Visit note: crop-spraying contractor

The contractor flies its own machines all season and pays for every repair. It needs a folding, battery-driven, six-rotor spraying drone that one person can unload, open out, fill and fly.

- Volume: 1,200 a year across the group.
- Ratings: 16 L tank, 16 kg of liquid, 1650 mm between opposite rotors, 30 inch propellers. Each rotor pulls up to 159 N at full throttle.
- Mass without battery and liquid: 13.46 kg.
- Batteries are theirs: 12 cells, 44.4 V, 16 Ah, 163 x 224 x 90 mm, up to 6 kg, swapped at each landing. One charge must cover one tank.
- A full tank is sprayed out in 10 minutes or less.
- It folds and opens without tools. Folded and standing on its own feet, it must fit a load bay 1.2 m square and 0.7 m high.
- A level touchdown at 1.5 m/s, fully loaded, on any field surface, must bend nothing.
- The spray outlets brush the crop. They must take a 20 N sideways pull at their lowest point.
- It works in sun, dust and crop chemicals, and is rinsed with a garden hose every evening.
- Broken propeller blades and legs are changed at the field's edge with hand tools.
- Factory cost without battery: 1,600 dollars at most.

Our factory works metal and plastics. It has no fibre laminating, and there is no money for steel moulds for pieces over 400 mm.

---

**What 37 kg asks of six rotors**

The brief's masses add up to 35.5 kg. An aluminium airframe will be heavier than asked, so I size for 37 kg, or 60.5 N a rotor in hover. Full throttle gives 6 x 159 = 954 N, 2.6 times the weight.

With 762 mm propellers, hover needs about 450 W of ideal power a rotor, so 600 W at the shaft if the blades are 75 % efficient. At 2,600 rpm that is 2.2 N m. Full thrust at 4,200 rpm needs about 5.8 N m. A direct-drive motor of 100 rpm/V gives 3.3 N m continuously and 6 N m at 65 A. Hover has a good reserve; the peak has little. A gearbox would allow a smaller motor but adds a wearing part that the operator would pay for.

**Where tank and battery hang**

Rotors 825 mm from the centre leave 63 mm between neighbouring propeller tips. Two 1.5 mm aluminium plates, 40 mm apart, hold the six arm roots with the power board between them. At full thrust a root passes on 159 N x 0.66 m = 105 N m. The plates take it as a couple of 2.5 kN, or 630 N for each of four screws. Six free posts keep the upper plate from buckling.

A tank set into the plates would cut through that load path. It hangs below instead, on four slit rings round the legs. The battery slides in from behind, between tank and lower plate, where there is 101 mm under the screw heads for the 90 mm pack. On top of the canopy it would stand in the sun and have to be lifted higher.

**A joint that a hand can lock**

Each arm folds sideways about a vertical pin 403 mm out. The moment there is 159 N x 0.422 m = 67 N m. A latch on one side would hold well in one direction only. A threaded sleeve round the whole joint holds in all of them: M50 x 1.5 on the inner socket, a 45 degree cone on the outer.

A hand's 5 N m gives about 790 N of preload, which keeps the faces from tipping apart up to 790 N x 24 mm = 19 N m. That is roughly the hover moment once the motor's own weight is taken off. Beyond it the cone carries: 67 N m over 24 mm is 2.8 kN on 300 mm², or 9 MPa on average. Two ball plungers stop the sleeve from shaking loose.

The pin lies 17 mm off centre, and the sockets' cut-back edges meet at 115 degrees. The hose, 23.5 mm from the pin, then needs 47 mm more length, which a loose helix in the outer tube gives.

**Aluminium arms, for the price**

Bought carbon tube would save about 46 g on each outer arm. The cost aim decides for 40 x 1 mm 6061 tube. Its stress at the socket's mouth is 58.5 N m / 1,165 mm³ = 50 MPa.

The inner arm changes from an oblong root to a round spigot. Milling 7,200 a year from bar would waste most of the metal, so it is die-cast in A380 round two cores that draw out at the ends. The motor mounts and their collar caps are die-cast too, with draft and masked seats.

**Blades that fold and can be replaced**

The blades are moulded in PA6-GF30, one mould for each hand. A blade of about 76 g, with its centre 153 mm from the axis, pulls 2.2 kN at 4,200 rpm. In an eye 6.2 mm thick I estimate peaks near 90 MPa. Moist PA6-GF30 breaks near 110 MPa, too little margin for a part that can kill. So the eye is 13 mm thick, and the neck tapers into it. That is 10 MPa on average beside the bore, with peaks near 46 MPa, or 92 MPa at twice the pull. Nylon this thick can shrink into hidden voids, so the mould is to be gated at the eye and the pressure held until the gate sets; eyes of the first blades are to be sawn through and looked at. Before release moist blades at summer heat must survive twice the pull in a spin test, then a season's starts at full pull; if they don't, the eye must grow further. Each blade turns on a pin held at both ends, between a 6061 yoke and a 7075 clamp. The pin's bolt tightens metal on metal, and a wave washer alone sets the friction.

**Legs as springs**

A touchdown at 1.5 m/s, with the rotors still carrying the weight, brings ½ x 37 x 1.5² = 42 J. The legs lean 20 degrees, so they bend. Reckoned as free below the body, without the tank's effect on them, four 18 x 1.5 mm tubes of 7075-T6 take about 39 J before they yield; in 6061 they would take about 12 J. They are clamped, never drilled. Skids and foam ends take some more.

**Large shells without steel moulds**

The canopy is 408 mm across, so it is vacuum formed in ASA and trimmed. The tank is rotationally moulded in HDPE. Its shrinkage varies, so moulded-in threads would wander. Eighteen bosses with brass inserts are spin-welded into jig-drilled holes, and the necks are turned and welded in. Aluminium plates are cut by laser, and posts, sockets and the motors' round parts are turned.

**Spray line**

Four nozzles of 0.5 L/min at 0.3 MPa empty 16 L in 8 minutes. That is 10 W of hydraulic power. At a third efficiency and 3,000 rpm the pump needs 0.1 N m, and it is rated for 0.16. The hoses run inside the arms. Each nozzle hangs from a hollow stud under a motor mount.

**Power and leads**

The pack feeds a 250 A anti-spark socket, rated for 500 A peak, against 6 x 65 = 390 A. A circuit board distributes to one 60 A plug an arm. Each arm's supply wires are twisted so that their fields largely cancel at the compass. The motor line has no fuse, because a blown one would drop the aircraft. A chafed lead could then start a fire, so before release each arm needs its own fuse, which passes 65 A and opens on a short; landing on five rotors is to be tested. Six bolted fuses that can break the pack's short-circuit current don't fit between the power board's sockets and posts, so its layout is to be worked out. Motors' active parts, controllers, bearings, pump, connectors and flight electronics are bought.

**Building and repairing it**

Legs go through the lower plate first, then board, tank rings, skids, arms, flight controller, upper plate and the electronics on top of it. The finished tank rises from below and takes four screws. Canopy and propellers come last. Four M3 screws release a propeller, and two M4 bolts then free its blades. A leg slides out downward once its skid is off and its bracket and tank ring are loosened.

**Check against the brief**

- *Wheelbase and propellers:* met, 1650 mm and 762 mm.
- *Tank of 16 L:* to be tested by filling the first shells; there is little to spare. The structure is sized for 16 kg.
- *159 N a rotor:* the arm's tube, joint and root carry it, with 50 MPa in the tube and 9 MPa on the cone against 6061's yield of about 240, and 99 N m / 4,100 mm³ = 24 MPa in the cast root, three times that at a hole, against about 160; the thrust itself is to be tested, with 5.8 of 6 N m used.
- *Empty mass of 13.46 kg:* missed. I estimate 15.3 kg, the price of aluminium. Carbon outer arms would save only 0.3 kg; does the contractor accept 15.3 kg plus what stronger legs and fuses add? Neither of these changes is in the model yet: it still has the weaker legs and skids, and no arm fuses.
- *Battery:* the pack fits. With 3.6 kW at the shafts and 80 % efficiency, current falls from about 101 A full to 43 A empty, so 8 minutes take about 9.5 of 16 Ah. One charge a tank is to be tested.
- *Spraying time:* 8 minutes by the nozzles' rating; flow to be tested.
- *Folding without tools:* met. Folded size: met, about 1,040 mm across and 610 mm high. Whether one person can lift out and open 15.3 kg or more is to be tried; if not, it needs handles.
- *Touchdown at 1.5 m/s:* missed on ground where the feet can't slide; there I estimate first yield at 1.3 m/s. Before release, legs and skids must take more than (1.5 / 1.3)² = 1.33 times the energy; thicker walls are to be worked out, will add mass, and must stay straight in a fully loaded drop at 1.5 m/s with the feet held. Walls of 3 mm would let the tubes take about 1.5 times the energy, but the foam's share wouldn't grow with them, and tees, brackets and tank clamps would get up to 1.5 times the force; all of these are to be worked out together. Where the feet slide, to be tested.
- *20 N at a nozzle:* not shown yet. Bending gives 4.1 N m / 42 mm³ = 97 MPa at the stud's relief, against about 240 at yield, but the nut's preload and the sharp corners add to it, and the crop pulls again and again. The nut's torque and a radius in the relief are to be worked out.
- *Sun, dust, rinsing and chemicals:* to be tested. Tank, necks, caps, blades and the legs' nylon tees need UV-stabilised grades, and the blackened steel screws, nuts and washers would rust and must become stainless. The lower plate ends 1 mm inside the canopy's drip edge, but the motors are vented and only their bearings' own lips seal them; if water gets past, shaft seals must be added.
- *Field repair:* hand tools suffice for the blades; for the legs, access to the pinch screws is to be tried, and if a key can't turn there, the brackets' ears must move.
- *Cost:* not costed; the sum of all parts and labour is to be set against 1,600 dollars before release. Aluminium tube, the formed canopy and the rotomoulded tank serve it.

design.py (build123d, millimetres) builds the pieces and their assembly, and ends with product, the parts list, where each made piece names the folder of its shop programs. Its other words: bodies: what moves as one, the first standing still; joins: how the copies of a body hold; joints: a tree, each at 0 in the pose drawn; stops: copies that meet at the end of a range; followers: pushed along until they touch; cables: drawn only; order: each copy with the way it comes from, and how far; show: about six seconds of the product at work; carries: the load of its use; yearly: how many are made in a year; spec: the ratings, loads, sizes and flows of such a product; drives: what moves each axis; tools: tool points with their payload; balances: it walks, flies, swims or balances. Part 1 of 4:

FILE: design.py
"""Folding crop-spraying hexacopter: 1650 mm wheelbase, 16 L tank, 30 inch propellers. The filler cap is at the front, toward -y."""
import functools
import math

from build123d import *


# ---- layout
ARMS = range(6)                     # arm 0 points along +x, the others follow anticlockwise
ARM_STEP = 60
ROTOR_R = 825
FOLD_R = 403
ARM_Z = 519
ARM_D = 40
NOZZLE_TURN = {0: 0, 1: 0, 2: -60, 3: 180}   # the arms that spray, and where each nozzle's valve points; every fan tip is set across the line of flight
GLUE_GAP = 0.1                      # on the diameter of a bonded seat
ARM_GLUE_GAP = 0.3                  # the same where a cast spigot or a large drawn tube goes in
CLAMP_GAP = 1                       # between the halves of a split clamp
LEAD_IN, EDGE_BREAK = 0.5, 0.3
CLEAR = {3: 3.4, 4: 4.5, 5: 5.5}    # ISO 273 clearance holes
TIGHT_M3 = 3.2                      # where the screw also locates
M3_WASHER_T = 0.5                   # ISO 7089
PITCH = {3: 0.5, 4: 0.7, 5: 0.8}

PLATE_T = 1.5
ROOT_W, ROOT_H, ROOT_CORNER = 46, 40, 5
LOWER_Z = ARM_Z - ROOT_H / 2 - PLATE_T
UPPER_Z = ARM_Z + ROOT_H / 2
PLATE_STAR = (197, 26, 172, 34)     # the upper plate: reach and half width of an arm's face, then of the waist between two arms
OPENING_R, OPENING_CORNER = 88, 20  # hand hole over the plugs
POST_R, POST_T, POST_D = (145, 186), 15, 8
POST_TAP = 9
STANDOFF_AT = (92, 20)              # radius and offset in each waist: keeps the upper plate from buckling under thrust
SKIRT_GAP = 1                       # between the lower plate and the canopy, whose rim hangs below it as a drip edge

# ---- canopy
CANOPY_STAR, CANOPY_Z = (204, 28, 181, 36), 496
CANOPY_DRAFT = 1.5
CANOPY_WALL, CANOPY_EDGE = 2, 3.5
VALLEY_H, CROWN_H = 62, 78.5
VALLEY_APEX = 172
WING_FOOT, WING_END, WING_TOP = (48, -48), (148, -93), (60, -40)
NOSE_TIP, NOSE_FOOT, NOSE_TOP = -30, (61, -183), (46, -181)
BROW = 7                            # chamfer over each arm
NOTCH_PLAY, NOTCH_CORNER = 0.6, 4
CANOPY_SEAT, CANOPY_WASHER = CANOPY_WALL + 0.15, (6, 1.5, 1)
ANGLE_LEG, ANGLE_T, ANGLE_L, ANGLE_SCREWS, ANGLE_SCREW_IN, ANGLE_EYE_H = 15, 3, 26, 16, 9, 7
# each angle touches the leaning wall with its upper edge: the rear one hangs under the upper plate, the front one stands on the lower
REAR_ANGLE_Y, FRONT_ANGLE_Y = (CANOPY_STAR[2] - CANOPY_WALL - (z - CANOPY_Z) * math.tan(math.radians(CANOPY_DRAFT)) for z in (UPPER_Z, LOWER_Z + PLATE_T + ANGLE_LEG))

ROOT_START, ROOT_END = 134, 204
# radius, half width, half height and corner of the skin where the oblong root turns round
FLARE = [(ROOT_END, ROOT_W / 2, ROOT_H / 2, ROOT_CORNER), (240, 22.4, 20, 9), (280, 21.2, 20, 14.5), (320, 20.3, 20, 18.6), (350, 20.2, 20.2, 19.6)]
# the same for the hollow, from the root to its narrowest place
HOLLOW = [(ROOT_START - 1, 21.5, 18.5, 3.5), (ROOT_END, 20.85, 17.9, 3.9), (240, 20.5, 17.6, 7.2), (280, 19.4, 17.3, 12.4), (320, 18.2, 17, 16.2)]
SPIGOT_BORE = (35, 36.6)
HOSE_IN, GROMMET = (193, -5), (6, 9, 12, 2, 1.5)      # where a hose enters the underside; the grommet's bore, neck, lip, groove and lip's height
ARM_DRAIN_R, DRAIN_D = 208, 3
BUNG_T, BUNG_GRIP = 3, 0.3          # shuts the root against the electronics' bay and grips the leads
PAIR_Z, PAIR_SHIFT, TWIST_R, TWIST_LAY, TWIST_QUARTERS = -8, 3.5, 2.4, 60, 13      # each arm's two supply wires are twisted, so that their fields cancel at the compass
BUNG_HOLES = {"plus": (3.8, PAIR_Z, 4.4), "minus": (-3.8, PAIR_Z, 4.4), "signal": (10, 4, 3)}

# ---- fold joint; lengths count outward from the pin
PIN_D, PIN_L, PIN_OFFSET = 5, 22, 17
FOLD_ANGLE = 115                    # the sockets' cut-back edges meet here, two degrees before the motor mount would meet the next arm
BARREL_D, KNUCKLE_D, CABLE_BORE = 43.6, 48, 21
CABLE_FLARE = 2.5                   # the bore opens toward the lugs' tips, so that no corner meets the leads
INNER_MOUTH, INNER_FLOOR, OUTER_MOUTH, OUTER_FLOOR = -53, -14, 54, 21
LUG_TIP, LUG_X, FACE_X, FORK_GAP = 5, 12, 5, 12.1
POCKET_R, POCKET_W, POCKET_ARC, POCKET_DEPTH = 17, 8, 160, 11      # lightens each socket's face opposite the pin; the rim bears
FOLD_WASHER, FOLD_SQUEEZE = (10, 2.45, 1), 0.15      # one on each side of the tongue: their friction holds a folded arm
TONGUE_W = FORK_GAP - 2 * (FOLD_WASHER[2] - FOLD_SQUEEZE)
PIN_PRESS, PIN_RUN = PIN_D - 0.02, PIN_D + 0.03
CUTBACK = round((KNUCKLE_D / 2 - PIN_OFFSET) * math.tan(math.radians(FOLD_ANGLE / 2)), 1)
LOCK_D, LOCK_PITCH, LOCK_END = 50, 1.5, -11.5  # M50 x 1.5
SHOULDER = 12.5                     # a 45 degree cone starts here; the sleeve centres and pulls on it, and cone and thread are greased
RELIEF_D, RELIEF_FLOOR = 34, 13
# two ball plungers in the outer socket click into notches in the sleeve's lip, so that it can't shake loose
PLUNGER, PLUNGER_COLLAR, PLUNGER_R, PLUNGER_Z = (4, 5), (4.6, 1), 21.6, 17.2
PLUNGER_PRESS, PLUNGER_SINK = PLUNGER[0] - 0.02, PLUNGER_COLLAR[0] + 0.1
BALL_D, BALL_STROKE = 3, 1
DETENTS, DETENT_DEPTH, DETENT_L = 32, 0.55, 3.5
EAR_D, EAR_L, EAR_W, EAR_SCREW_R = 60, 8, 10, 25.5
SLIT_W, SLIT_SAW_D, SLIT_SAW_Y, SLIT_END = 1, 40, -37, -40
DOG_AT = (-38, 48)                  # flush screws that key the tubes
DOG_HOLE = 3.2
SLEEVE_FROM, SLEEVE_TO, SLEEVE_D, SLEEVE_END_D, SLEEVE_END_L = -20, 19, 55, 52.8, 4
SLEEVE_BORE, SLEEVE_LIP_D, SLEEVE_THREAD_L, SLEEVE_RELIEF_W = 48.4, 43.8, 10, 3.15
DETENT_R = (SLEEVE_LIP_D - BALL_D) / 2 + DETENT_DEPTH      # the centre of a notch, and of the ball in it
BALL_OUT = DETENT_R + BALL_D / 2 - PLUNGER_R      # short of its stroke, so that it presses
MOUTH_LEAD = (41, 3.6)              # the outer socket's 20 degree lead-in to the lip, as diameter and length
MOUTH_BREAK = 0.15
FLUTES, FLUTE_D, FLUTE_DEPTH = 16, 10, 0.9
SLEEVE_TRAVEL = 45
TUBE_WALL = 1

# ---- motor mount, about the rotor's axis
MOUNT_IN, MOUNT_OUT, MOUNT_W, MOUNT_H = -60, 50, 60, 44
MOUNT_NOSE, MOUNT_HEEL = 12, 7      # corner chamfers
MOUNT_WALL, MOUNT_TOP = 2.6, 4
COVER_T = 3                         # carries the drop tube
SPOKE_W, SEAT_D, WINDOW_END, WINDOW_RIM, WINDOW_CORNER = 10, 38, 45, 4.5, 2
PILOT_D, PILOT_H, SHAFT_WAY = 28, 2, 21
PILOT_RELIEF = 0.4                  # under the motor's pilot, so that only its flange bears
GUARD_D, GUARD_FLOOR_D, GUARD_DEPTH, GUARD_WALL = 25, 18, 5.4, 1.6      # a cup cast under the seat keeps hose and leads off the turning shaft
COVER_SCREWS = [(x, y) for x in (-50, 36) for y in (-24, 24)]
COVER_BOSS_D, COVER_TAP = 6, 7.5
RIBS, RIB_PITCH, RIB_GROOVE, RIB_DEPTH = 6, 5.4, 2.6, 1
SIDE_PANELS, SIDE_PANEL_L, END_PANEL_L = (-30, 16), 34, 24
COLLAR_L, COLLAR_W, COLLAR_H = 39, 46, 43.8      # its wall is thickest at the split, and the screws stand close to the tube
COLLAR_LUGS, COLLAR_LUG_Y, COLLAR_LUG_D, COLLAR_LUG_H = (-94.5, -81), 23.5, 7.4, 12
# a plug is bonded into the tube's end; its web lies between the collar's screws and takes their squeeze
TUBE_PLUG_D, TUBE_PLUG_BORE, TUBE_PLUG_L, TUBE_PLUG_FLANGE = ARM_D - 2 * TUBE_WALL - 2 * GLUE_GAP, 36, 36, (ARM_D - 0.2, 1)
TUBE_PLUG_X, WEB_T, WEB_HOLE = MOUNT_IN - 1, 3.5, 24
WEB_Z = TUBE_PLUG_X - (sum(COLLAR_LUGS) + WEB_T) / 2
MOUNT_CABLE_HOLE = 22
PEG_X, PEG_D, PEG_HOLE = -74, 5, 5.1      # a peg in the collar stands the rotor upright on its tube
COVER_DRAINS = [(-9, side * 23) for side in (-1, 1)]
TUBE_L = ROTOR_R + TUBE_PLUG_X - TUBE_PLUG_FLANGE[1] - FOLD_R - OUTER_FLOOR
DROP_X, DROP_THREAD, DROP_PITCH, DROP_STUD_L, DROP_RELIEF, DROP_HOSE_BORE = 36, 10, 1, 9, 1.6, 6.5
DROP_SOCKET_D, DROP_SOCKET_L, DROP_GRIP, DROP_D, DROP_L = 18, 48, 30, 15, 140
DROP_WALL, NOZZLE_THREAD, NOZZLE_PITCH, NOZZLE_SHANK, NOZZLE_TAP = 2, 12, 1, 8, 10      # M12 x 1
NOZZLE_INLET, NOZZLE_CAP_END = (10, 22, 8), -41      # push-in collet for 6 mm hose: outside, mouth and floor
ESC_SIZE, ESC_X = (58, 36, 20), -9
PHASE_AT, PHASE_PITCH = (-21, 10), 4.5         # the motor's socket, on top of its controller
HOSE_D, CLIP_AT, CLIP_BASE, CLIP_H, HOSE_CREST = 6, (-22, -3), (10, 9, 1.5), 5.5, 8      # a clip on the controller holds the hose; beyond it the hose lies over the phase leads
LIGHT_SIZE, LIGHT_X, LENS_SIZE = (9, 30, 4), -48, (6, 24)

# ---- motor; heights count from the mount's top
BASE_D, BASE_T, BASE_HUB_D, BASE_STEP_D, BASE_BORE, MOTOR_PCD = 50, 7, 32, 35, 20, 40
BASE_FLATS = 37                     # the flange is cut down to its four screws
STATOR_D, STATOR_Z, STATOR_H, SLOTS, COIL_OVERHANG = 81, 8.5, 18, 36, 3
BASE_H = STATOR_Z + STATOR_H
BEARING = (12, 24, 6)               # 6901-2RS, clearance C3
BEARING_Z = (-PILOT_H, BASE_H - BEARING[2])
BEARING_SEAT, SLIDING_SEAT = BEARING[1] - 0.01, BEARING[1] + 0.02      # K7 below, where the thrust is taken; G6 above, where the ring floats
BEARING_SPRING, SPRING_GAP = (23.7, 1.8, 0.8), 0.6      # a wave washer under the upper ring preloads both bearings
POLES, MAGNET_BORE, MAGNET_W = 42, 82, 5
BELL_D, RING_BORE, RING_Z, RING_H = 88, 85.4, 6.5, 25
LID_Z = RING_Z + RING_H
LID_RIM_H, LID_CONE_H = 5.6, 6.2
LID_SPIGOT_D = RING_BORE + 0.08     # an unbroken spigot, pressed and bonded; it reaches down to the magnets, which stop on it
VENTS, VENT_Z, VENT_H, VENT_CUTTER, VENT_REACH = 16, LID_Z - EDGE_BREAK, 3, 14, 39.3
HUB_Z, HUB_BOSS_D, HUB_PCD = 40, 32, 23
SHAFT_HEAD_D, SHAFT_HEAD_H, SHAFT_COLLAR_D, SHAFT_TAP = 16, 2, 15, 11
SHAFT_WASHER = (15, 4.85, 2)
SHAFT_END = BEARING_Z[0] + 0.8      # short of the ring, so that the washer clamps the whole stack
SHAFT_D, SHAFT_SEAT_D, LID_BORE = BEARING[0] + 0.005, 13.01, 12.98      # ground k5; the lid's seat is a step larger, so that the journals pass it untouched
SHAFT_STEP, SHAFT_WAIST = BASE_H + 1, (11.6, BEARING_Z[0] + BEARING[2] + 1, BEARING_Z[1] - 1)
SPACER_L, INNER_SPACER_BORE = BEARING_Z[1] - BEARING_Z[0] - BEARING[2], 12.1

PROP_R, PIVOT_R, EYE_D, EYE_DRAFT, WAIST_W, WAIST_BLEND = 381, 33, 26, 2, 20, 5.5
YOKE_T, CLAMP_T, BLADE_ROOT_T, WASHER_T, WASHER_D = 4, 3.5, 13, 1, 22
BLADE_PLAY = 0.3
FOOT_D, FOOT_T, YOKE_ARM_Z, EYE_BOSS = 39, 2.5, 6, (14, 1.5)      # the yoke's round foot, its arms' underside, and the seat of a bolt under each eye
YOKE_ARM_TOP = YOKE_ARM_Z + YOKE_T
YOKE_H = YOKE_ARM_TOP + BLADE_ROOT_T + 2 * WASHER_T + BLADE_PLAY
# the yoke's middle: four flutes leave a pillar round each screw, under a sloping shoulder; it stops short of the clamp, which stands on its pins alone
COLUMN_D, COLUMN_H, COLUMN_SHOULDER, COLUMN_BORE, COLUMN_FLUTE_D = 32, YOKE_H - 0.3, 3, 12, 8
HUB_SCREW_Z, HUB_CBORE, CLAMP_NOTCH_D, CLAMP_EDGE = 14.7, 6, 7, 0.5
REGISTER_DEPTH = SHAFT_HEAD_H + 0.5
WAVE_WASHER, WAVE_SEAT = (16, 3.8, 0.5), (17, 0.5)      # DIN 137 M8 in a recess of the yoke: it alone sets the blade's friction
# each blade turns on a pin of the clamp; a bolt from below draws the pin onto the floor of its seat in the yoke
PIVOT_SEAT, PIVOT_D, PIVOT_TAP, BLADE_BORE = (8, 2.5), 7.9, 10, 8.2
PIVOT_L = YOKE_H - YOKE_ARM_TOP + PIVOT_SEAT[1]
BLADE_LANDS = (1, 0.5)              # blunt leading and trailing edges, where the mould parts
BLADE_NECK_L, LAND_CROWN = 34, 0.1      # along the neck both edges thicken, so that it runs into the eye without a notch; a crown of a tenth of their height is their draft
BLADE_CONE, BLADE_CENTROID = 1, 0.4      # the sections' centroids, at 0.4 of the chord, rise by a degree: the spinning blade's pull then cancels its lift at the neck
# from the pivot: leading edge, trailing edge, thickness, pitch angle
BLADE = [(0, 12.6, -12.6, 12.4, 0), (6, 12, -12.8, 12.3, 0), (13, 11.3, -15.5, 11.6, 0), (22, 11, -22.5, 10.4, 6), (34, 11, -31, 8.7, 14), (48, 11, -36.5, 7.2, 17), (66, 11, -40, 6.3, 17),
         (86, 11, -42, 5.9, 16.5), (116, 11, -43, 5.6, 15), (150, 11, -41, 5.1, 14), (185, 11, -37, 4.6, 13), (220, 11, -32.5, 4, 12), (255, 11, -27, 3.4, 11.5),
         (287, 11, -22, 2.8, 11), (312, 11, -18, 2.4, 10.5), (330, 11, -15.3, 2.1, 10), (339, 10.6, -13.6, 2, 10), (345, 8.4, -10.6, 1.8, 10), (PROP_R - PIVOT_R, 4, -6, 1.5, 10)]

SKID_X, SKID_D, SKID_L = 282, 16, 544
FOAM_D, FOAM_L, FOAM_END, FOAM_GRIP, FOAM_GROOVES = 34, 146, 6, 2.5, (14, 20, 120, 127)
SKID_Z = FOAM_D / 2
LEG_Y, LEG_D, LEG_WALL, LEG_LEAN = 67, 18, 1.5, 20
LEAN = math.radians(LEG_LEAN)
LEG_TOP = (UPPER_Z - SKID_Z) / math.cos(LEAN)  # along the leg from the skid's axis
TEE_L, TEE_H, TEE_WALL, TEE_SCREW, TEE_BOSS_D, TEE_BOSS_H, TEE_BOLT_H = 40, 33, 3, (15, 14), 7.4, 4, 12
BRACKET_D, BRACKET_WING, BRACKET_WING_T, BRACKET_SCREW_Y, BRACKET_SHIFT = 23, 21, 12, 16.5, 2
BRACKET_EAR, BRACKET_EAR_W, BRACKET_SLIT, BRACKET_PINCH, BRACKET_TAP = 20, 13, 1.5, 15, 8.5
LEG_HOLE, BRACKET_PLAY = 22, 0.1
# a slit ring on each leg carries the tank; its lug points at the tank, and its foot lies behind the leg
CLAMP_Z, RING_L, RING_WALL, RING_SLIT, RING_BLEND = 300, 10, 2, 1.5, 1.6
RING_LUG, RING_PINCH_X, RING_TAP = (-7.5, 10), -11.5, 14.8      # the lug's two sides; its screw's place and the depth of its hole
RING_FOOT_T, RING_FOOT_L, RING_SCREW_Y = 3, 21, 16

# ---- tank; heights count down from its deck
DECK_Z = 407
TANK_WALL, TANK_EDGE = 3, 8
TANK_GAP = 16                       # from a leg's axis to the tank's side
TANK_FRONT, TANK_REAR, KEEL, BILGE = -170, 173, -201, -141
FRONT_CORNER, REAR_CORNER = ((173, -115), (131, -170)), ((173, 131), (131, 173))
CHIN_SLOPE, BILGE_SLOPE, STERN_SLOPE, STERN_Z, TAIL_SLOPE, TAIL_Z = 0.86, 0.48, 0.45, -149, 0.5, -29
PROW, PROW_Z = ((96, -170), (40, -240)), -11
STEP_BEVEL = 5                      # fills the corner between prow and deck, where the powder would lie thin
FILLER_Y, FILLER_Z, FILLER_TILT, NECK_D = -260, 26, 15, 84
BAY_HALF, BAY_FLOOR, BAY_FRONT = 95, -20, -56
CHIN_NOTCH, CHIN_BEVEL, NOTCH_SLOPE = (43, -168, -122), 4, 0.75      # half width, back and roof
# thread, body, flange, flange's height, depth of the thread
BOSS_M3, BOSS_M4, BOSS_FLOOR = (3, 8, 12, 2, 8.5), (4, 10, 15, 1.5, 10.5), 2
SPARE_DECK, SPARE_CHIN = ((50, -97), (92, -146)), (20, -174)      # inserts for accessories: x and y on the deck, x and z in the chin's recess
RING_BACK = BOSS_M4[3] - TANK_GAP
CAP_WALL, CAP_PLAY = 3, (0.7, 0.2)      # the bore's play on the neck, at its mouth and at its roof
# a coarse bottle thread, shallow enough for the warm cap to strip off its core
CAP_PITCH, CAP_TURNS, CAP_THREAD_Z, CAP_THREAD_DEPTH, NECK_THREAD_DEPTH, THREAD_TIP, THREAD_FLANK = 4, 1.5, 3, 0.7, 1, 1, 30
CREST_DRAFT = 0.15                  # the lower edge of the cap's crest stands back so far
GASKET_T, GASKET_SET, GASKET_W, GASKET_OVER = 2, 1.7, 5.5, 0.6
RIM_W, RIM_LAND = 5, 0.4            # each neck ends in a narrow ridge, which a hand's torque presses into the gasket
# outside, height, thread, hole in the tank, grip flutes
FILLER = (88, 19, 80, 62, 10)
SUMP = (60, 18, 52, 44, 20)
SUMP_Y, SUMP_COLLAR, OUTLET_THREAD, OUTLET_PITCH, OUTLET_BOSS = -10, 11, 12, 1.5, (18, 6)
FILLER_FLUTE, SUMP_FLUTE, VENT_D = 14, 5, 4
ELBOW_DROP, ELBOW_REACH = 9, 24
TRAY_W, TRAY_FRONT, TRAY_REAR, TRAY_T, TRAY_SINK = 184, -50, 116, 3, 6.72
TRAY_SCREWS = [(x, y) for x in (-86, 86) for y in (-44, 26, 104)]
TRAY_COLUMNS, TRAY_ROWS, TRAY_HOLE = (3.3, 13, 32.5, 39, 45.5, 52, 70, 77), (-8, 55, 88), (13, 3.6)
SLOT_COLUMNS, SLOT_ROWS, STRAP_SLOT = (20, 58), (-32, 14, 34, 107), (27, 3.2)
BATTERY_STRAP, BUCKLE = (20, 1.2), (26, 12, 2.5)      # two straps run fore and aft round the pack, from notches in the plate's front edge to its rear slots

# ---- pump; lengths count outward from the joint of motor and head
PUMP_AT = (166, 122, 222)
PUMP_MOTOR, PUMP_SHIELD, SEAM = (35, 33), 5, 0.6      # the can's diameter and length, and its end shield
PUMP_FLANGE, PUMP_FLANGE_X = (58, 44, 6), (-11, 7)      # width, height, corner
# the head's steps: where each ends, its width, height and corner
PUMP_STEPS = [(17, 42, 50, 13), (21, 44, 52, 14), (31, 42, 47, 13), (36, 42, 40, 12)]
PUMP_COVER, PUMP_COVER_END, PUMP_EAR_D = (51, 33), 51, 11      # a lozenge, with a screw in each tip
PUMP_CAP, PUMP_CAP_END = (20, 16), 55
PUMP_PORT, PORT_AT = (10.5, 6.5, 79), (25, -6)      # inlet, outlet and span; their line passes inside the leg
PUMP_SCREWS, PUMP_TAP = [(x, y) for x in (-6, 2) for y in (-22, 22)], 8
# the hanger's sole lies on the pump's flange, and its tongue stands against the tank's rear corner
HANGER_T, HANGER_BEND_R, HANGER_W, HANGER_RISE, HANGER_CORNER = 3, 4, 14, 46, 2
HANGER_RELIEF = 4                   # a round-ended slot between the bend and the nearest pump screw
HANGER_TURN, HANGER_ALONG, HANGER_SCREWS = 45, 34, (26, 40)      # the corner's direction, the tongue's place along it, and its screws' heights

# ---- electrics
BOARD_R, BOARD_T, BOARD_SPACER, BOARD_SCREW, DECK_POST, FC_DECK = 64, 2, 6, 24, 16, (64, 58, 2)
BOARD_Z = LOWER_Z + PLATE_T + BOARD_SPACER
SOCKET_SIZE, SOCKET_R, PLUG_L, POLE_PITCH = (15.5, 8.2, 16), 50, 9, 7.2      # XT60
POLE_R, POLE_HOLE = SOCKET_R + 0.65, 2.7      # the XT60's pins
AUX_SIZE, AUX_R, AUX_ANGLES, AUX_PLUG_L, AUX_PITCH, AUX_HOLE = (10.2, 5.2, 9), 52, (210, 330), 6, 5, 1.8      # XT30
SIGNAL_PLUG = (8, 4.4, 4)
MAIN_SIZE, MAIN_SCREW, MAIN_POLE_X, MAIN_LEAD_D = (44, 45, 22), 16, 9.5, 10      # the battery's socket lies on the lower plate and faces aft; 4 AWG leads
MAIN_NOTCH_H = LOWER_Z + PLATE_T + MAIN_SIZE[2] + NOTCH_PLAY - CANOPY_Z
TERMINAL_Y, TERMINAL, TERMINAL_PINS, TERMINAL_PITCH = 42, (13, 10), 5, 2.54      # M6 press-fit terminals, 5 x 5 pins each
TERMINAL_PIN, TERMINAL_HOLE = 1.13, 1.475      # square pins, 1.6 over their corners; the hole is drilled 1.6 and plated to this size, within 0.05
LUG = (12, 2, 12, 26)               # width, palm, and where the barrel starts and ends
PUMP_LEAD_D, PUMP_SOCKET_AT, PUMP_THREAD, PUMP_SOCKET, PUMP_PLUG = 5, (148, 62), 12, (17, 7, 14), (15, 32)      # M12 x 1 connector
PLUG_THREAD_L = 5.5
FC_SIZE, PMU_SIZE, DRIVER_SIZE, RECEIVER_SIZE, GNSS_SIZE = (56, 42, 14), (34, 44, 14), (34, 44, 14), (44, 26, 9), (36, 12)
WING_BAY_X, RECEIVER_Y, GNSS_Y = 112, 112, -150
BRANCH_TEE_X, FEED_TEE_Y = 112, -76      # beside and ahead of the battery, which has 100 mm of headroom
HOSE_TEE, COLLET_DEPTH = (15, 45, 22.5, 13), 15      # body diameter, run, stem, screw's offset
FEED_D = 8                          # the hose from the pump to the branch tees


# ---------------------------------------------------------------- helpers
def polar(radius, angle, offset=0):
    """The point at a radius along a direction, moved to its left by offset."""
    a = math.radians(angle)
    return radius * math.cos(a) - offset * math.sin(a), radius * math.sin(a) + offset * math.cos(a)


def star(sizes):
    """The six-pointed outline of the body."""
    reach, half, waist, waist_half = sizes
    return [polar(r, ARM_STEP * k + turn, t) for k in ARMS
            for r, turn, t in ((reach, 0, -half), (reach, 0, half), (waist, ARM_STEP / 2, -waist_half), (waist, ARM_STEP / 2, waist_half))]


def profile(*points):
    """Half section of a round piece, as (diameter, z)."""
    with BuildSketch(Plane.XZ) as half:
        with BuildLine():
            Polyline(*[(d / 2, z) for d, z in points], close=True)
        make_face()
    return half.sketch


def facets(planes, inset=0):
    """The body behind all the planes (point, outward normal), each moved in by inset."""
    with BuildPart() as block:
        Box(900, 900, 900)
        for point, normal in planes:
            way = Vector(normal).normalized()
            split(bisect_by=Plane(Vector(point) - way * inset, z_dir=way), keep=Keep.BOTTOM)
    return block.part


def through(a, b, c):
    """The plane through three points that run anticlockwise as seen from outside."""
    return a, tuple((Vector(b) - Vector(a)).cross(Vector(c) - Vector(a)))


def upright(a, b, draft=0):
    """A wall from a to b, the body on its left."""
    return (*a, 0), (b[1] - a[1], a[0] - b[0], math.dist(a, b) * math.tan(math.radians(draft)))


def mirrored(planes):
    return [((-p[0], p[1], p[2]), (-n[0], n[1], n[2])) for p, n in planes]


def facing(point, way):
    """A place whose z points along way."""
    return Plane(point, z_dir=way).location


def bores(places, d, depth):
    """Plain holes that go down from each place."""
    with BuildPart() as holes:
        with Locations(*places):
            Cylinder(d / 2, depth, align=HANGING)
    return holes.part


def under(points, z):
    """Places for screws that go in from below."""
    return [Pos(x, y, z) * FLIP for x, y in points]


def over(points, z):
    return [Pos(x, y, z) for x, y in points]


STANDING = (Align.CENTER, Align.CENTER, Align.MIN)
HANGING = (Align.CENTER, Align.CENTER, Align.MAX)
FLIP = Rot(180, 0, 0)

# ---------------------------------------------------------------- places
ARM = [Pos(0, 0, ARM_Z) * Rot(0, 0, ARM_STEP * k) for k in ARMS]
FOLD = [arm * Plane((FOLD_R, 0, 0), x_dir=(0, 1, 0), z_dir=(1, 0, 0)).location for arm in ARM]
MOUNT = [arm * Pos(ROTOR_R, 0, 0) for arm in ARM]
MOTOR = [mount * Pos(0, 0, MOUNT_H / 2) for mount in MOUNT]
COVER = [mount * Pos(0, 0, -MOUNT_H / 2) for mount in MOUNT]
HUB = [motor * Pos(0, 0, HUB_Z) * Rot(0, 0, 90) for motor in MOTOR]
PIVOT = [[hub * Rot(0, 0, turn) * Pos(PIVOT_R, 0, 0) for turn in (0, 180)] for hub in HUB]
DROP = [COVER[k] * Pos(DROP_X, 0, 0) for k in NOZZLE_TURN]
SIDES = [Rot(0, 0, 0), Rot(0, 0, 180)]
SKID = [side * Pos(SKID_X, 0, SKID_Z) for side in SIDES]
LEG = [skid * Pos(0, y, 0) * Rot(0, -LEG_LEAN, 0) for skid in SKID for y in (-LEG_Y, LEG_Y)]     # z up the leg, x outward
BRACKET = [leg * Pos(0, 0, (ARM_Z - SKID_Z) / math.cos(LEAN)) for leg in LEG]
RING = [leg * Pos(0, 0, (CLAMP_Z - SKID_Z) / math.cos(LEAN)) * turn for leg, turn in zip(LEG, (Location(), Location(), FLIP, FLIP))]      # every foot points aft
TANK = Pos(0, 0, DECK_Z)
BOARD = Pos(0, 0, BOARD_Z)
ANGLE = [Pos(0, REAR_ANGLE_Y, UPPER_Z) * Rot(0, 180, 0), Rot(0, 0, 180) * Pos(0, FRONT_ANGLE_Y, LOWER_Z + PLATE_T)]


def leg_x(z):
    return SKID_X - (z - SKID_Z) * math.tan(LEAN)


def flank_x(z):
    """The tank's side runs parallel to the legs."""
    return leg_x(z) - TANK_GAP / math.cos(LEAN)


# screw places, each in its piece's own frame; z points out of the hole
ROOT_POSTS = [(r, t) for r in POST_R for t in (-POST_T, POST_T)]
STANDOFFS = [polar(STANDOFF_AT[0], ARM_STEP * (k + 0.5), STANDOFF_AT[1]) for k in ARMS]
BRACKET_SCREWS = {end: [Rot(0, LEG_LEAN, 0) * Pos(end * (BRACKET_SHIFT - ROOT_H / 2 * math.tan(LEAN)), y, end * ROOT_H / 2) * Rot(90 - 90 * end, 0, 0)
                        for y in (-BRACKET_SCREW_Y, BRACKET_SCREW_Y)] for end in (-1, 1)}
BRACKET_PINCH_AT = facing((BRACKET_PINCH, BRACKET_EAR_W / 2, 0), (0, 1, 0))
EAR_SCREW = facing((EAR_W / 2, -EAR_SCREW_R, INNER_MOUTH + EAR_L / 2), (1, 0, 0))
DOGS = [[facing((side * BARREL_D / 2, 0, z), (side, 0, 0)) for side in (-1, 1)] for z in DOG_AT]
PLUNGERS = [facing((side * PLUNGER_R, 0, PLUNGER_Z), (side, 0, 0)) for side in (-1, 1)]
PEG_HOLE_AT = facing((0, ARM_D / 2, ROTOR_R + PEG_X - FOLD_R - OUTER_FLOOR), (0, 1, 0))
COLLAR_SCREWS = [(x, y) for x in COLLAR_LUGS for y in (-COLLAR_LUG_Y, COLLAR_LUG_Y)]
MOTOR_SCREWS = [polar(MOTOR_PCD / 2, 45 + 90 * i) for i in range(4)]
HUB_SCREWS = [polar(HUB_PCD / 2, 90 * i) for i in range(4)]
HUB_FLUTES = [polar(COLUMN_D / 2, 45 + 90 * i) for i in range(4)]
HUB_EYES = [(-PIVOT_R, 0), (PIVOT_R, 0)]
BOARD_SCREWS = [(x, y) for x in (-BOARD_SCREW, BOARD_SCREW) for y in (-BOARD_SCREW, BOARD_SCREW)]
ANGLE_FEET = [Pos(x, -ANGLE_SCREW_IN, 0) * FLIP for x in (-ANGLE_SCREWS / 2, ANGLE_SCREWS / 2)]
ANGLE_EYE = facing((0, 0, ANGLE_EYE_H), (0, 1, 0))
CANOPY_HOLES = [Pos(0, 0, -CANOPY_Z) * angle * ANGLE_EYE * Pos(0, 0, CANOPY_WALL + 1) for angle in ANGLE]
RING_PINCH = facing((RING_PINCH_X, RING_LUG[0], 0), (0, -1, 0))
RING_SCREW = facing((RING_BACK + RING_FOOT_T, RING_SCREW_Y, 0), (1, 0, 0))
TEE_SCREWS = [(y, TEE_SCREW[1]) for y in (-TEE_SCREW[0], TEE_SCREW[0])]
# the right-hand branch tee lies on its other face, so that both have their large port in front
HOSE_TEES = [Pos(x, y, LOWER_Z - HOSE_TEE[0] / 2) * turn for x, y, turn in
             ((-BRANCH_TEE_X, 0, Rot(0, 0, 90)), (BRANCH_TEE_X, 0, Rot(0, 0, 90) * FLIP), (0, FEED_TEE_Y, Rot(0, 0, 180)))]
TEE_PORTS = [facing((side * HOSE_TEE[1] / 2, 0, 0), (side, 0, 0)) for side in (-1, 1)] + [facing((0, HOSE_TEE[2], 0), (0, 1, 0))]      # the run's ends, the stem
HOSE_TEE_SCREW = Pos(0, -HOSE_TEE[3], 0)
# on the tank
FILLER_TOP = Pos(0, FILLER_Y, FILLER_Z) * Rot(FILLER_TILT, 0, 0)
FILLER_SEAT = FILLER_TOP * Pos(0, 0, -FILLER[1] - 1)
SUMP_SEAT = Pos(0, SUMP_Y, KEEL) * FLIP
SUMP_TOP = SUMP_SEAT * Pos(0, 0, SUMP_COLLAR + SUMP[1] + 1)
PUMP = Pos(*PUMP_AT)
HANGER = PUMP * Pos(0, 0, PUMP_FLANGE[1] / 2)
# on the hanger: the foot of the tongue's inner face, with x out of the tank
TONGUE = Pos(REAR_CORNER[0][0] - PUMP_AT[0], REAR_CORNER[0][1] - PUMP_AT[1], 0) * Rot(0, 0, HANGER_TURN) * Pos(BOSS_M3[3], HANGER_ALONG, 0)
HANGER_EYES = [TONGUE * facing((HANGER_T, 0, z), (1, 0, 0)) for z in HANGER_SCREWS]
RING_BOSSES = [TANK.inverse() * ring * RING_SCREW * Pos(0, 0, -RING_FOOT_T - BOSS_M4[3]) for ring in RING]
TRAY_BOSSES = [Pos(x, y, BAY_FLOOR) for x, y in TRAY_SCREWS]
HANGER_BOSSES = [TANK.inverse() * HANGER * eye * Pos(0, 0, -HANGER_T - BOSS_M3[3]) for eye in HANGER_EYES]
SPARE_BOSSES = ([Pos(side * x, y, 0) for x, y in SPARE_DECK for side in (-1, 1)]
                + [facing((side * SPARE_CHIN[0], CHIN_NOTCH[1] + NOTCH_SLOPE * (CHIN_NOTCH[2] - SPARE_CHIN[1]), SPARE_CHIN[1]), (0, -1, -NOTCH_SLOPE)) for side in (-1, 1)])
SMALL_BOSSES = TRAY_BOSSES + HANGER_BOSSES + SPARE_BOSSES
TRAY = TANK * Pos(0, 0, BAY_FLOOR + BOSS_M3[3])      # the straps pass under it, between the bosses


# electrics
SOCKET = [BOARD * Rot(0, 0, ARM_STEP * k) * Plane.YZ.location * Pos(0, BOARD_T + SOCKET_SIZE[1] / 2, SOCKET_R) for k in ARMS]
AUX = [BOARD * Rot(0, 0, turn) * Pos(AUX_R, 0, BOARD_T) * Rot(0, 0, 90) for turn in AUX_ANGLES]
DECK = BOARD * Pos(0, 0, BOARD_T + DECK_POST)
FC = DECK * Pos(0, 0, FC_DECK[2])
FC_PORTS = {name: Pos(0, 0, FC_SIZE[2] / 2) * Rot(0, 0, turn) * Plane.YZ.location * Pos(t, 0, FC_SIZE[turn // 90 % 2] / 2) for name, turn, t in
            ((0, 0, 0), (1, 90, -13), (2, 90, 13), (3, 180, 0), (4, 270, -13), (5, 270, 13), ("pump", 0, 12), ("power", 180, -12), ("radio", 90, 0), ("gnss", 270, 0))}
SHELF_Z = UPPER_Z + PLATE_T
MAIN = Pos(0, CANOPY_STAR[2] - MAIN_SIZE[1] / 2, LOWER_Z + PLATE_T)
TERMINALS = [Pos(x, TERMINAL_Y, BOARD_T) for x in (MAIN_POLE_X, -MAIN_POLE_X)]      # plus, minus
PUMP_CONNECTOR = Pos(*PUMP_SOCKET_AT, LOWER_Z + PLATE_T)
PHASE_SOCKET = Plane.YZ.location * Pos(PHASE_AT[1], ESC_SIZE[2] + SOCKET_SIZE[1] / 2, PHASE_AT[0])      # on the controller
ESC = [cover * Pos(ESC_X, 0, COVER_T) for cover in COVER]


def plan(places):
    return [(p.position.X, p.position.Y) for p in places]


def frame_holes(end):
    """Where the M4 screws of the arm roots, leg brackets and standoffs pass the lower (-1) or upper (1) plate."""
    return [polar(r, ARM_STEP * k, t) for k in ARMS for r, t in ROOT_POSTS] + plan(b * s for b in BRACKET for s in BRACKET_SCREWS[end]) + STANDOFFS


MAIN_SCREWS = plan(MAIN * Pos(x, 0, 0) for x in (-MAIN_SCREW, MAIN_SCREW))
HOSE_TEE_SCREWS = plan(tee * HOSE_TEE_SCREW for tee in HOSE_TEES)
LOWER_M3_HOLES = BOARD_SCREWS + MAIN_SCREWS + plan(ANGLE[1] * foot for foot in ANGLE_FEET) + HOSE_TEE_SCREWS


# ---------------------------------------------------------------- body
def make_lower_plate():
    """The floor of the electronics' bay: each opening lies under an arm, a bracket or the pump's socket."""
    with BuildPart() as plate:
        with BuildSketch():
            Polygon(*star(CANOPY_STAR), align=None)
            offset(amount=-CANOPY_WALL - SKIRT_GAP, kind=Kind.INTERSECTION)
            with Locations(*frame_holes(-1)):
                Circle(CLEAR[4] / 2, mode=Mode.SUBTRACT)
            with Locations(*LOWER_M3_HOLES):
                Circle(CLEAR[3] / 2, mode=Mode.SUBTRACT)
            with GridLocations(2 * leg_x(LOWER_Z + PLATE_T / 2), 2 * LEG_Y, 2, 2):
                Circle(LEG_HOLE / 2, mode=Mode.SUBTRACT)
            with Locations(*[polar(HOSE_IN[0], ARM_STEP * k, HOSE_IN[1]) for k in ARMS]):
                Circle(GROMMET[2] / 2 + 0.25, mode=Mode.SUBTRACT)
            with Locations(PUMP_SOCKET_AT):
                Circle(PUMP_THREAD / 2 + 0.15, mode=Mode.SUBTRACT)
        extrude(amount=PLATE_T)
    return plate.part


def make_upper_plate():
    with BuildPart() as plate:
        with BuildSketch():
            Polygon(*star(PLATE_STAR), align=None)
            RectangleRounded(ANGLE_L + 10, REAR_ANGLE_Y - SKIRT_GAP, 3, align=(Align.CENTER, Align.MIN))
            with BuildSketch(mode=Mode.SUBTRACT) as opening:
                RegularPolygon(OPENING_R, len(ARMS))
                fillet(opening.vertices(), OPENING_CORNER)
            with Locations(*frame_holes(1)):
                Circle(CLEAR[4] / 2, mode=Mode.SUBTRACT)
            with Locations(*plan(ANGLE[0] * foot for foot in ANGLE_FEET)):
                Circle(CLEAR[3] / 2, mode=Mode.SUBTRACT)
        extrude(amount=PLATE_T)
    return plate.part


@functools.cache
def canopy_core():
    """The canopy's facets, one edge radius under its skin: two wings with a V between them, and a wedge on the nose."""
    inset, below = CANOPY_EDGE, 20
    apex, foot, top = (0, VALLEY_APEX, VALLEY_H), (*WING_FOOT, VALLEY_H), (*WING_TOP, CROWN_H)
    crown = ((0, 0, CROWN_H), (0, 0, 1))
    back = ((0, 0, CROWN_H), (0, CROWN_H - VALLEY_H, VALLEY_APEX))
    front_brow, side_brow, rear_brow = (((*polar(CANOPY_STAR[0] - BROW, turn), z), (*polar(1, turn), 1)) for turn, z in ((-ARM_STEP, VALLEY_H), (0, CROWN_H), (ARM_STEP, VALLEY_H)))
    wing = [through(apex, foot, top), through(foot, (*WING_END, VALLEY_H), top), crown, back, side_brow, rear_brow]
    nose = [through((*NOSE_FOOT, VALLEY_H), (0, NOSE_TIP, VALLEY_H), (*NOSE_TOP, CROWN_H))]
    brow = [front_brow, rear_brow]
    floor = [((0, 0, VALLEY_H / 2), (0, 0, -1))]
    rim = star(CANOPY_STAR)
    walls = [upright(a, b, CANOPY_DRAFT) for a, b in zip(rim, rim[1:] + rim[:1])]
    with BuildPart() as roof:
        add(facets([((0, 0, VALLEY_H), (0, 0, 1)), back] + brow + mirrored(brow), inset))
        for planes in (wing, mirrored(wing), nose + mirrored(nose) + [crown]):
            add(facets(planes + floor, inset))
    with BuildPart() as core:
        add(facets(walls[::4] + [((0, 0, -below), (0, 0, -1))], inset))
        for k in ARMS:      # a waist between each two arms
            add(facets([(p, tuple(-Vector(n))) for p, n in walls[4 * k + 1:4 * k + 4]], -inset), mode=Mode.SUBTRACT)
        add(roof.part, mode=Mode.INTERSECT)
    return core.part


@functools.cache
def canopy_form(depth):
    """The canopy as a solid, so deep under its skin."""
    with BuildPart() as form:
        add(canopy_core())
        offset(amount=CANOPY_EDGE - depth)
    return form.part


def make_canopy():
    with BuildPart() as canopy:
        add(canopy_form(0))
        add(canopy_form(CANOPY_WALL), mode=Mode.SUBTRACT)
        split(bisect_by=Plane.XY, keep=Keep.TOP)
        for k in ARMS:      # a notch over each arm
            with BuildSketch(Plane(Rot(0, 0, ARM_STEP * k) * Plane.YZ.offset(CANOPY_STAR[0] - 12).location)):
                RectangleRounded(ROOT_W + 2 * NOTCH_PLAY, 2 * (UPPER_Z - CANOPY_Z), NOTCH_CORNER)
            extrude(amount=20, mode=Mode.SUBTRACT)
        with BuildSketch(Plane.XZ.offset(-CANOPY_STAR[2])):      # and one over the battery's socket
            RectangleRounded(MAIN_SIZE[0] + 2 * NOTCH_PLAY, 2 * MAIN_NOTCH_H, NOTCH_CORNER)
        extrude(amount=8, both=True, mode=Mode.SUBTRACT)
        add(bores(CANOPY_HOLES, CLEAR[3], CANOPY_WALL + 2), mode=Mode.SUBTRACT)
    return canopy.part


def make_canopy_angle():
    with BuildPart() as angle:
        with BuildSketch(Plane.YZ):
            Rectangle(ANGLE_LEG, ANGLE_T, align=(Align.MAX, Align.MIN))
            Rectangle(ANGLE_T, ANGLE_LEG, align=(Align.MAX, Align.MIN))
        extrude(amount=ANGLE_L / 2, both=True)
        add(bores(ANGLE_FEET + [ANGLE_EYE], 3, ANGLE_T), mode=Mode.SUBTRACT)      # M3
    return angle.part


def make_power_board():
    with BuildPart() as board:
        with BuildSketch():
            RegularPolygon(BOARD_R, 2 * len(ARMS), major_radius=False, rotation=ARM_STEP / 4)
            with Locations(*BOARD_SCREWS):
                Circle(TIGHT_M3 / 2, mode=Mode.SUBTRACT)
            with Locations(*plan(TERMINALS)):
                with GridLocations(TERMINAL_PITCH, TERMINAL_PITCH, TERMINAL_PINS, TERMINAL_PINS):
                    Circle(TERMINAL_HOLE / 2, mode=Mode.SUBTRACT)
            with Locations(*[polar(POLE_R, ARM_STEP * k, side * POLE_PITCH / 2) for k in ARMS for side in (-1, 1)]):
                Circle(POLE_HOLE / 2, mode=Mode.SUBTRACT)
            with Locations(*[polar(AUX_R, turn, side * AUX_PITCH / 2) for turn in AUX_ANGLES for side in (-1, 1)]):
                Circle(AUX_HOLE / 2, mode=Mode.SUBTRACT)
        extrude(amount=BOARD_T)
    return board.part

def make_controller_deck():
    with BuildPart() as deck:
        with BuildSketch():
            RectangleRounded(*FC_DECK[:2], 5)
            with Locations(*BOARD_SCREWS):
                Circle(CLEAR[3] / 2, mode=Mode.SUBTRACT)
        extrude(amount=FC_DECK[2])
    return deck.part


# ---------------------------------------------------------------- arms
def arm_section(x, half_w, half_h, corner):
    """A rounded oblong whose sides lean in by a degree from the parting."""
    side = half_w - half_h * math.tan(math.radians(1))
    with BuildSketch(Plane.YZ.offset(x)) as section:
        Polygon((half_w, 0), (side, half_h), (-side, half_h), (-half_w, 0), (-side, -half_h), (side, -half_h), align=None)
        fillet([v for v in section.vertices() if abs(v.Y) > 1], corner)
    return section.sketch


@functools.cache
def arm_hollow():
    """What the long core forms from the root."""
    with BuildPart() as hollow:
        loft([arm_section(*row) for row in HOLLOW], ruled=True)
    return hollow.part


def spigot_hollow():
    """What the short core forms from the tip."""
    length = FOLD_R + INNER_FLOOR - HOLLOW[-1][0]
    with BuildPart() as hollow:
        with Locations(Plane.YZ.offset(HOLLOW[-1][0])):
            Cone(SPIGOT_BORE[0] / 2, SPIGOT_BORE[1] / 2, length, align=STANDING)
    return hollow.part


@functools.cache
def inner_arm_casting():
    spigot_d, tip = ARM_D - ARM_GLUE_GAP, FOLD_R + INNER_FLOOR
    with BuildPart() as arm:
        extrude(arm_section(ROOT_START, *FLARE[0][1:]), amount=ROOT_END - ROOT_START)
        loft([arm_section(*row) for row in FLARE])
        with BuildSketch(Plane.YZ.offset(FLARE[-1][0])):
            Circle(spigot_d / 2)
        extrude(amount=tip - FLARE[-1][0])
        chamfer(arm.edges().sort_by(Axis.X)[-1], LEAD_IN)
        add(arm_hollow(), mode=Mode.SUBTRACT)
        add(spigot_hollow(), mode=Mode.SUBTRACT)
    return arm.part


def make_inner_arm():
    with BuildPart() as arm:
        add(inner_arm_casting())
        with Locations(*ROOT_POSTS):
            Cylinder((POST_D + GLUE_GAP) / 2, ROOT_H + 2, mode=Mode.SUBTRACT)
        with Locations((FOLD_R + DOG_AT[0], 0, 0)):
            Cylinder(DOG_HOLE / 2, ARM_D + 2, rotation=(90, 0, 0), mode=Mode.SUBTRACT)
        for at, d in ((HOSE_IN, GROMMET[1]), ((ARM_DRAIN_R, 0), DRAIN_D)):
            add(bores(under([at], -ROOT_H / 2 - 1), d, ROOT_H / 4), mode=Mode.SUBTRACT)
    return arm.part


def make_root_bung():
    _, half_w, half_h, corner = HOLLOW[0]
    with BuildPart() as bung:
        with BuildSketch():
            RectangleRounded(2 * half_w + BUNG_GRIP, 2 * half_h + BUNG_GRIP, corner)
            for t, z, d in BUNG_HOLES.values():
                with Locations((t, z)):
                    Circle(d / 2, mode=Mode.SUBTRACT)
        extrude(amount=BUNG_T)
    return bung.part


def make_root_post():
    """Takes the screws' squeeze, so that the arm's root isn't crushed; six more stand free between the plates. M4 in both ends."""
    with BuildPart() as post:
        Cylinder(POST_D / 2, ROOT_H)
        chamfer(post.edges().filter_by(GeomType.CIRCLE), EDGE_BREAK)
        add(bores([Pos(0, 0, ROOT_H / 2), FLIP * Pos(0, 0, ROOT_H / 2)], 4, POST_TAP), mode=Mode.SUBTRACT)
    return post.part


def cone_seat(d):
    """The point of the sleeve's seat at a diameter."""
    return d, SHOULDER + (KNUCKLE_D - d) / 2


def knuckle_pocket():
    with BuildSketch() as pocket:
        with BuildLine():
            middle = CenterArc((0, 0), POCKET_R, 180 - POCKET_ARC / 2, POCKET_ARC)
        SlotArc(middle, POCKET_W)
    return pocket.sketch


def knuckle_cut(lugs):
    """What the mill takes from a socket's hinge end (toward +z): all but the lugs down to the split, deeper on the pin's side, and the pocket."""
    with BuildPart() as cut:
        Box(2 * KNUCKLE_D, 2 * KNUCKLE_D, LUG_TIP, align=STANDING)
        with Locations((FACE_X, 0, 0)):
            Box(KNUCKLE_D, 2 * KNUCKLE_D, CUTBACK, align=(Align.MIN, Align.CENTER, Align.MAX))
        extrude(knuckle_pocket(), amount=POCKET_DEPTH, dir=(0, 0, -1))
        for y, width in lugs:
            with Locations((LUG_X, y, 0)):
                Box(KNUCKLE_D / 2, width, 4 * CUTBACK, align=(Align.MIN, Align.CENTER, Align.CENTER), mode=Mode.SUBTRACT)
    return cut.part


def make_inner_socket():
    bore, c = ARM_D, LEAD_IN
    lug = (PIN_L - FORK_GAP) / 2
    with BuildPart() as socket:
        revolve(profile((bore + 2 * c, INNER_MOUTH), (BARREL_D, INNER_MOUTH), (BARREL_D, SLEEVE_FROM), (LOCK_D, SLEEVE_FROM), (LOCK_D, LOCK_END - 1),
                        (KNUCKLE_D, LOCK_END), (KNUCKLE_D, LUG_TIP - 2), (KNUCKLE_D - 4, LUG_TIP), (CABLE_BORE + 2 * CABLE_FLARE, LUG_TIP),
                        (CABLE_BORE, LUG_TIP - CABLE_FLARE), (CABLE_BORE, INNER_FLOOR + c), (CABLE_BORE + 2 * c, INNER_FLOOR), (bore, INNER_FLOOR), (bore, INNER_MOUTH + c)), Axis.Z)
        with BuildSketch(Plane.XY.offset(INNER_MOUTH)) as ear:      # pinch ear under the mouth
            Circle(EAR_D / 2)
            Rectangle(EAR_W, EAR_D, align=(Align.CENTER, Align.MAX), mode=Mode.INTERSECT)
            Circle(BARREL_D / 2)
            fillet(ear.vertices().sort_by(Axis.Y)[2:4], 2.6)
            Circle(BARREL_D / 2 - 1, mode=Mode.SUBTRACT)
        extrude(amount=EAR_L)
        add(knuckle_cut([(side * (FORK_GAP + lug) / 2, lug) for side in (-1, 1)]), mode=Mode.SUBTRACT)
        with BuildSketch(Plane.YZ):
            with Locations((SLIT_SAW_Y, SLIT_END - SLIT_SAW_D / 2)):
                SlotCenterToCenter(SLIT_SAW_D, SLIT_SAW_D, rotation=90)
        extrude(amount=SLIT_W / 2, both=True, mode=Mode.SUBTRACT)
        with Locations((PIN_OFFSET, 0, 0)):
            Cylinder(PIN_PRESS / 2, PIN_L + 2, rotation=(90, 0, 0), mode=Mode.SUBTRACT)
        add(bores([EAR_SCREW], CLEAR[3], EAR_W / 2), mode=Mode.SUBTRACT)
        add(bores([EAR_SCREW], 3, EAR_W + 2), mode=Mode.SUBTRACT)      # M3
        add(bores(DOGS[0], 3, 4), mode=Mode.SUBTRACT)      # M3
    return socket.part


def make_outer_socket():
    bore, c = ARM_D + ARM_GLUE_GAP, LEAD_IN
    with BuildPart() as socket:
        revolve(profile((CABLE_BORE, CABLE_FLARE - LUG_TIP), (CABLE_BORE + 2 * CABLE_FLARE, -LUG_TIP), (KNUCKLE_D - 4, -LUG_TIP), (KNUCKLE_D, 2 - LUG_TIP), (KNUCKLE_D, SHOULDER),
                        cone_seat(BARREL_D), (BARREL_D, OUTER_MOUTH - MOUTH_LEAD[1]), (MOUTH_LEAD[0], OUTER_MOUTH), (bore + 2 * MOUTH_BREAK, OUTER_MOUTH), (bore, OUTER_MOUTH - 3 * MOUTH_BREAK),
                        (bore, OUTER_FLOOR), (RELIEF_D, OUTER_FLOOR), (RELIEF_D, RELIEF_FLOOR), (CABLE_BORE + 2 * c, RELIEF_FLOOR), (CABLE_BORE, RELIEF_FLOOR - c)), Axis.Z)
        add(FLIP * knuckle_cut([(0, TONGUE_W)]), mode=Mode.SUBTRACT)
        with Locations((PIN_OFFSET, 0, 0)):
            Cylinder(PIN_RUN / 2, PIN_L, rotation=(90, 0, 0), mode=Mode.SUBTRACT)
        add(bores(DOGS[1], 3, 4), mode=Mode.SUBTRACT)      # M3
        add(bores(PLUNGERS, PLUNGER_PRESS, PLUNGER[1]), mode=Mode.SUBTRACT)
        add(bores([place * Pos(0, 0, 1) for place in PLUNGERS], PLUNGER_SINK, PLUNGER_COLLAR[1] + 1), mode=Mode.SUBTRACT)
    return socket.part


def make_lock_sleeve():
    relief, rise = SLEEVE_FROM + SLEEVE_THREAD_L, (SLEEVE_D - SLEEVE_END_D) / 2
    with BuildPart() as sleeve:
        revolve(profile((LOCK_D + 1, SLEEVE_FROM), (SLEEVE_END_D, SLEEVE_FROM), (SLEEVE_END_D, SLEEVE_FROM + SLEEVE_END_L - rise), (SLEEVE_D, SLEEVE_FROM + SLEEVE_END_L),
                        (SLEEVE_D, SLEEVE_TO - SLEEVE_END_L), (SLEEVE_END_D - 3, SLEEVE_TO), (SLEEVE_LIP_D, SLEEVE_TO), cone_seat(SLEEVE_LIP_D),
                        cone_seat(SLEEVE_BORE), (SLEEVE_BORE, relief + SLEEVE_RELIEF_W), (LOCK_D + 0.3, relief + SLEEVE_RELIEF_W),
                        (LOCK_D + 0.3, relief), (LOCK_D, relief), (LOCK_D, SLEEVE_FROM + 0.5)), Axis.Z)
        with PolarLocations((SLEEVE_D + FLUTE_D) / 2 - FLUTE_DEPTH, FLUTES):
            Cylinder(FLUTE_D / 2, 3 * SLEEVE_D, mode=Mode.SUBTRACT)
        with Locations((0, 0, SLEEVE_TO)):
            with PolarLocations(DETENT_R, DETENTS):
                Cylinder(BALL_D / 2, DETENT_L, align=HANGING, mode=Mode.SUBTRACT)
    return sleeve.part


def tube(d, wall, length):
    with BuildPart() as pipe:
        with BuildSketch():
            Circle(d / 2)
            Circle(d / 2 - wall, mode=Mode.SUBTRACT)
        extrude(amount=length)
    return pipe.part


def make_outer_arm():
    with BuildPart() as arm:
        add(tube(ARM_D, TUBE_WALL, TUBE_L))
        with Locations((0, 0, DOG_AT[1] - OUTER_FLOOR)):
            Cylinder(DOG_HOLE / 2, ARM_D + 2, rotation=(0, 90, 0), mode=Mode.SUBTRACT)
        add(bores([PEG_HOLE_AT], PEG_HOLE, 2 * TUBE_WALL), mode=Mode.SUBTRACT)
    return arm.part


def make_tube_plug():
    """Its flange, at z = 0, stops on the tube's end; the leads and the hose pass through its web."""
    (flange, lip), c, back = TUBE_PLUG_FLANGE, LEAD_IN, WEB_Z + WEB_T
    with BuildPart() as plug:
        revolve(profile((TUBE_PLUG_BORE, 0), (flange, 0), (flange, lip), (TUBE_PLUG_D, lip), (TUBE_PLUG_D, TUBE_PLUG_L - EDGE_BREAK), (TUBE_PLUG_D - 2 * EDGE_BREAK, TUBE_PLUG_L),
                        (TUBE_PLUG_BORE, TUBE_PLUG_L), (TUBE_PLUG_BORE, back), (WEB_HOLE + 2 * c, back), (WEB_HOLE, back - c), (WEB_HOLE, WEB_Z + c), (WEB_HOLE + 2 * c, WEB_Z),
                        (TUBE_PLUG_BORE, WEB_Z)), Axis.Z)
    return plug.part


# ---------------------------------------------------------------- motor mounts
def mount_outline(inset=0):
    half = MOUNT_W / 2
    right = [(MOUNT_IN, half - MOUNT_HEEL), (MOUNT_IN + MOUNT_HEEL, half), (MOUNT_OUT - MOUNT_NOSE, half), (MOUNT_OUT, half - MOUNT_NOSE)]
    with BuildSketch() as outline:
        Polygon(*[(x, -y) for x, y in right], *right[::-1], align=None)
        if inset:
            offset(amount=-inset, kind=Kind.INTERSECTION)
        fillet(outline.vertices(), 2)
    return outline.sketch


@functools.cache
def mount_room():
    """The room for the motor controller, between the four screw bosses and under the shaft's guard."""
    floor, ceiling = COVER_T - MOUNT_H / 2 - 1, MOUNT_H / 2 - MOUNT_TOP
    with BuildSketch(Plane.XY.offset(floor)) as mouth:
        add(mount_outline(MOUNT_WALL))
        with Locations(*[(x + math.copysign(COVER_BOSS_D, x), y + math.copysign(COVER_BOSS_D, y)) for x, y in COVER_SCREWS]):
            RectangleRounded(3 * COVER_BOSS_D, 3 * COVER_BOSS_D, COVER_BOSS_D / 2, mode=Mode.SUBTRACT)
    with BuildPart() as room:
        extrude(mouth.sketch, amount=ceiling - floor, taper=1)
        with Locations((0, 0, ceiling)):
            Cone(GUARD_FLOOR_D / 2, GUARD_D / 2, GUARD_DEPTH, align=HANGING, mode=Mode.SUBTRACT)
    return room.part


def tube_seat():
    """The clamp's bore; its floor leans so that the core draws."""
    with BuildPart() as seat:
        with Locations((MOUNT_IN, 0, 0)):
            Cylinder(ARM_D / 2, 4 * COLLAR_L, rotation=(0, 90, 0))
        split(bisect_by=Plane((MOUNT_IN, 0, 0), z_dir=(1, 0, 0.02)), keep=Keep.BOTTOM)
    return seat.part


@functools.cache
def half_collar(length):
    """The upper half of the tube clamp with its four lugs; the cap is the same, turned over."""
    start = MOUNT_IN - COLLAR_L
    with BuildPart() as collar:
        with BuildSketch(Plane.YZ.offset(start)):
            Ellipse(COLLAR_W / 2, COLLAR_H / 2)
        extrude(amount=length)
        with BuildSketch():
            with Locations(*[(x, 0) for x in COLLAR_LUGS]):
                SlotCenterToCenter(2 * COLLAR_LUG_Y, COLLAR_LUG_D, rotation=90)
        extrude(amount=COLLAR_LUG_H, taper=2)
        split(bisect_by=Plane.XY.offset(CLAMP_GAP / 2), keep=Keep.TOP)
        split(bisect_by=Plane((start, 0, 0), z_dir=(1, 0, -0.03)), keep=Keep.TOP)
        add(tube_seat(), mode=Mode.SUBTRACT)
    return collar.part


def rib_grooves(length):
    """Cooling grooves of one panel, going in along -z."""
    with BuildPart() as grooves:
        with BuildSketch(Plane.XY.offset(0.5)):
            with GridLocations(0, RIB_PITCH, 1, RIBS):
                Rectangle(length, RIB_GROOVE + 0.2)
        extrude(amount=-0.5 - RIB_DEPTH, taper=10)
    return grooves.part


PANELS = ([(Plane((x, side * MOUNT_W / 2, 0), x_dir=(1, 0, 0), z_dir=(0, side, 0)).location, SIDE_PANEL_L) for side in (-1, 1) for x in SIDE_PANELS]
          + [(Plane.YZ.offset(MOUNT_OUT).location, END_PANEL_L)])
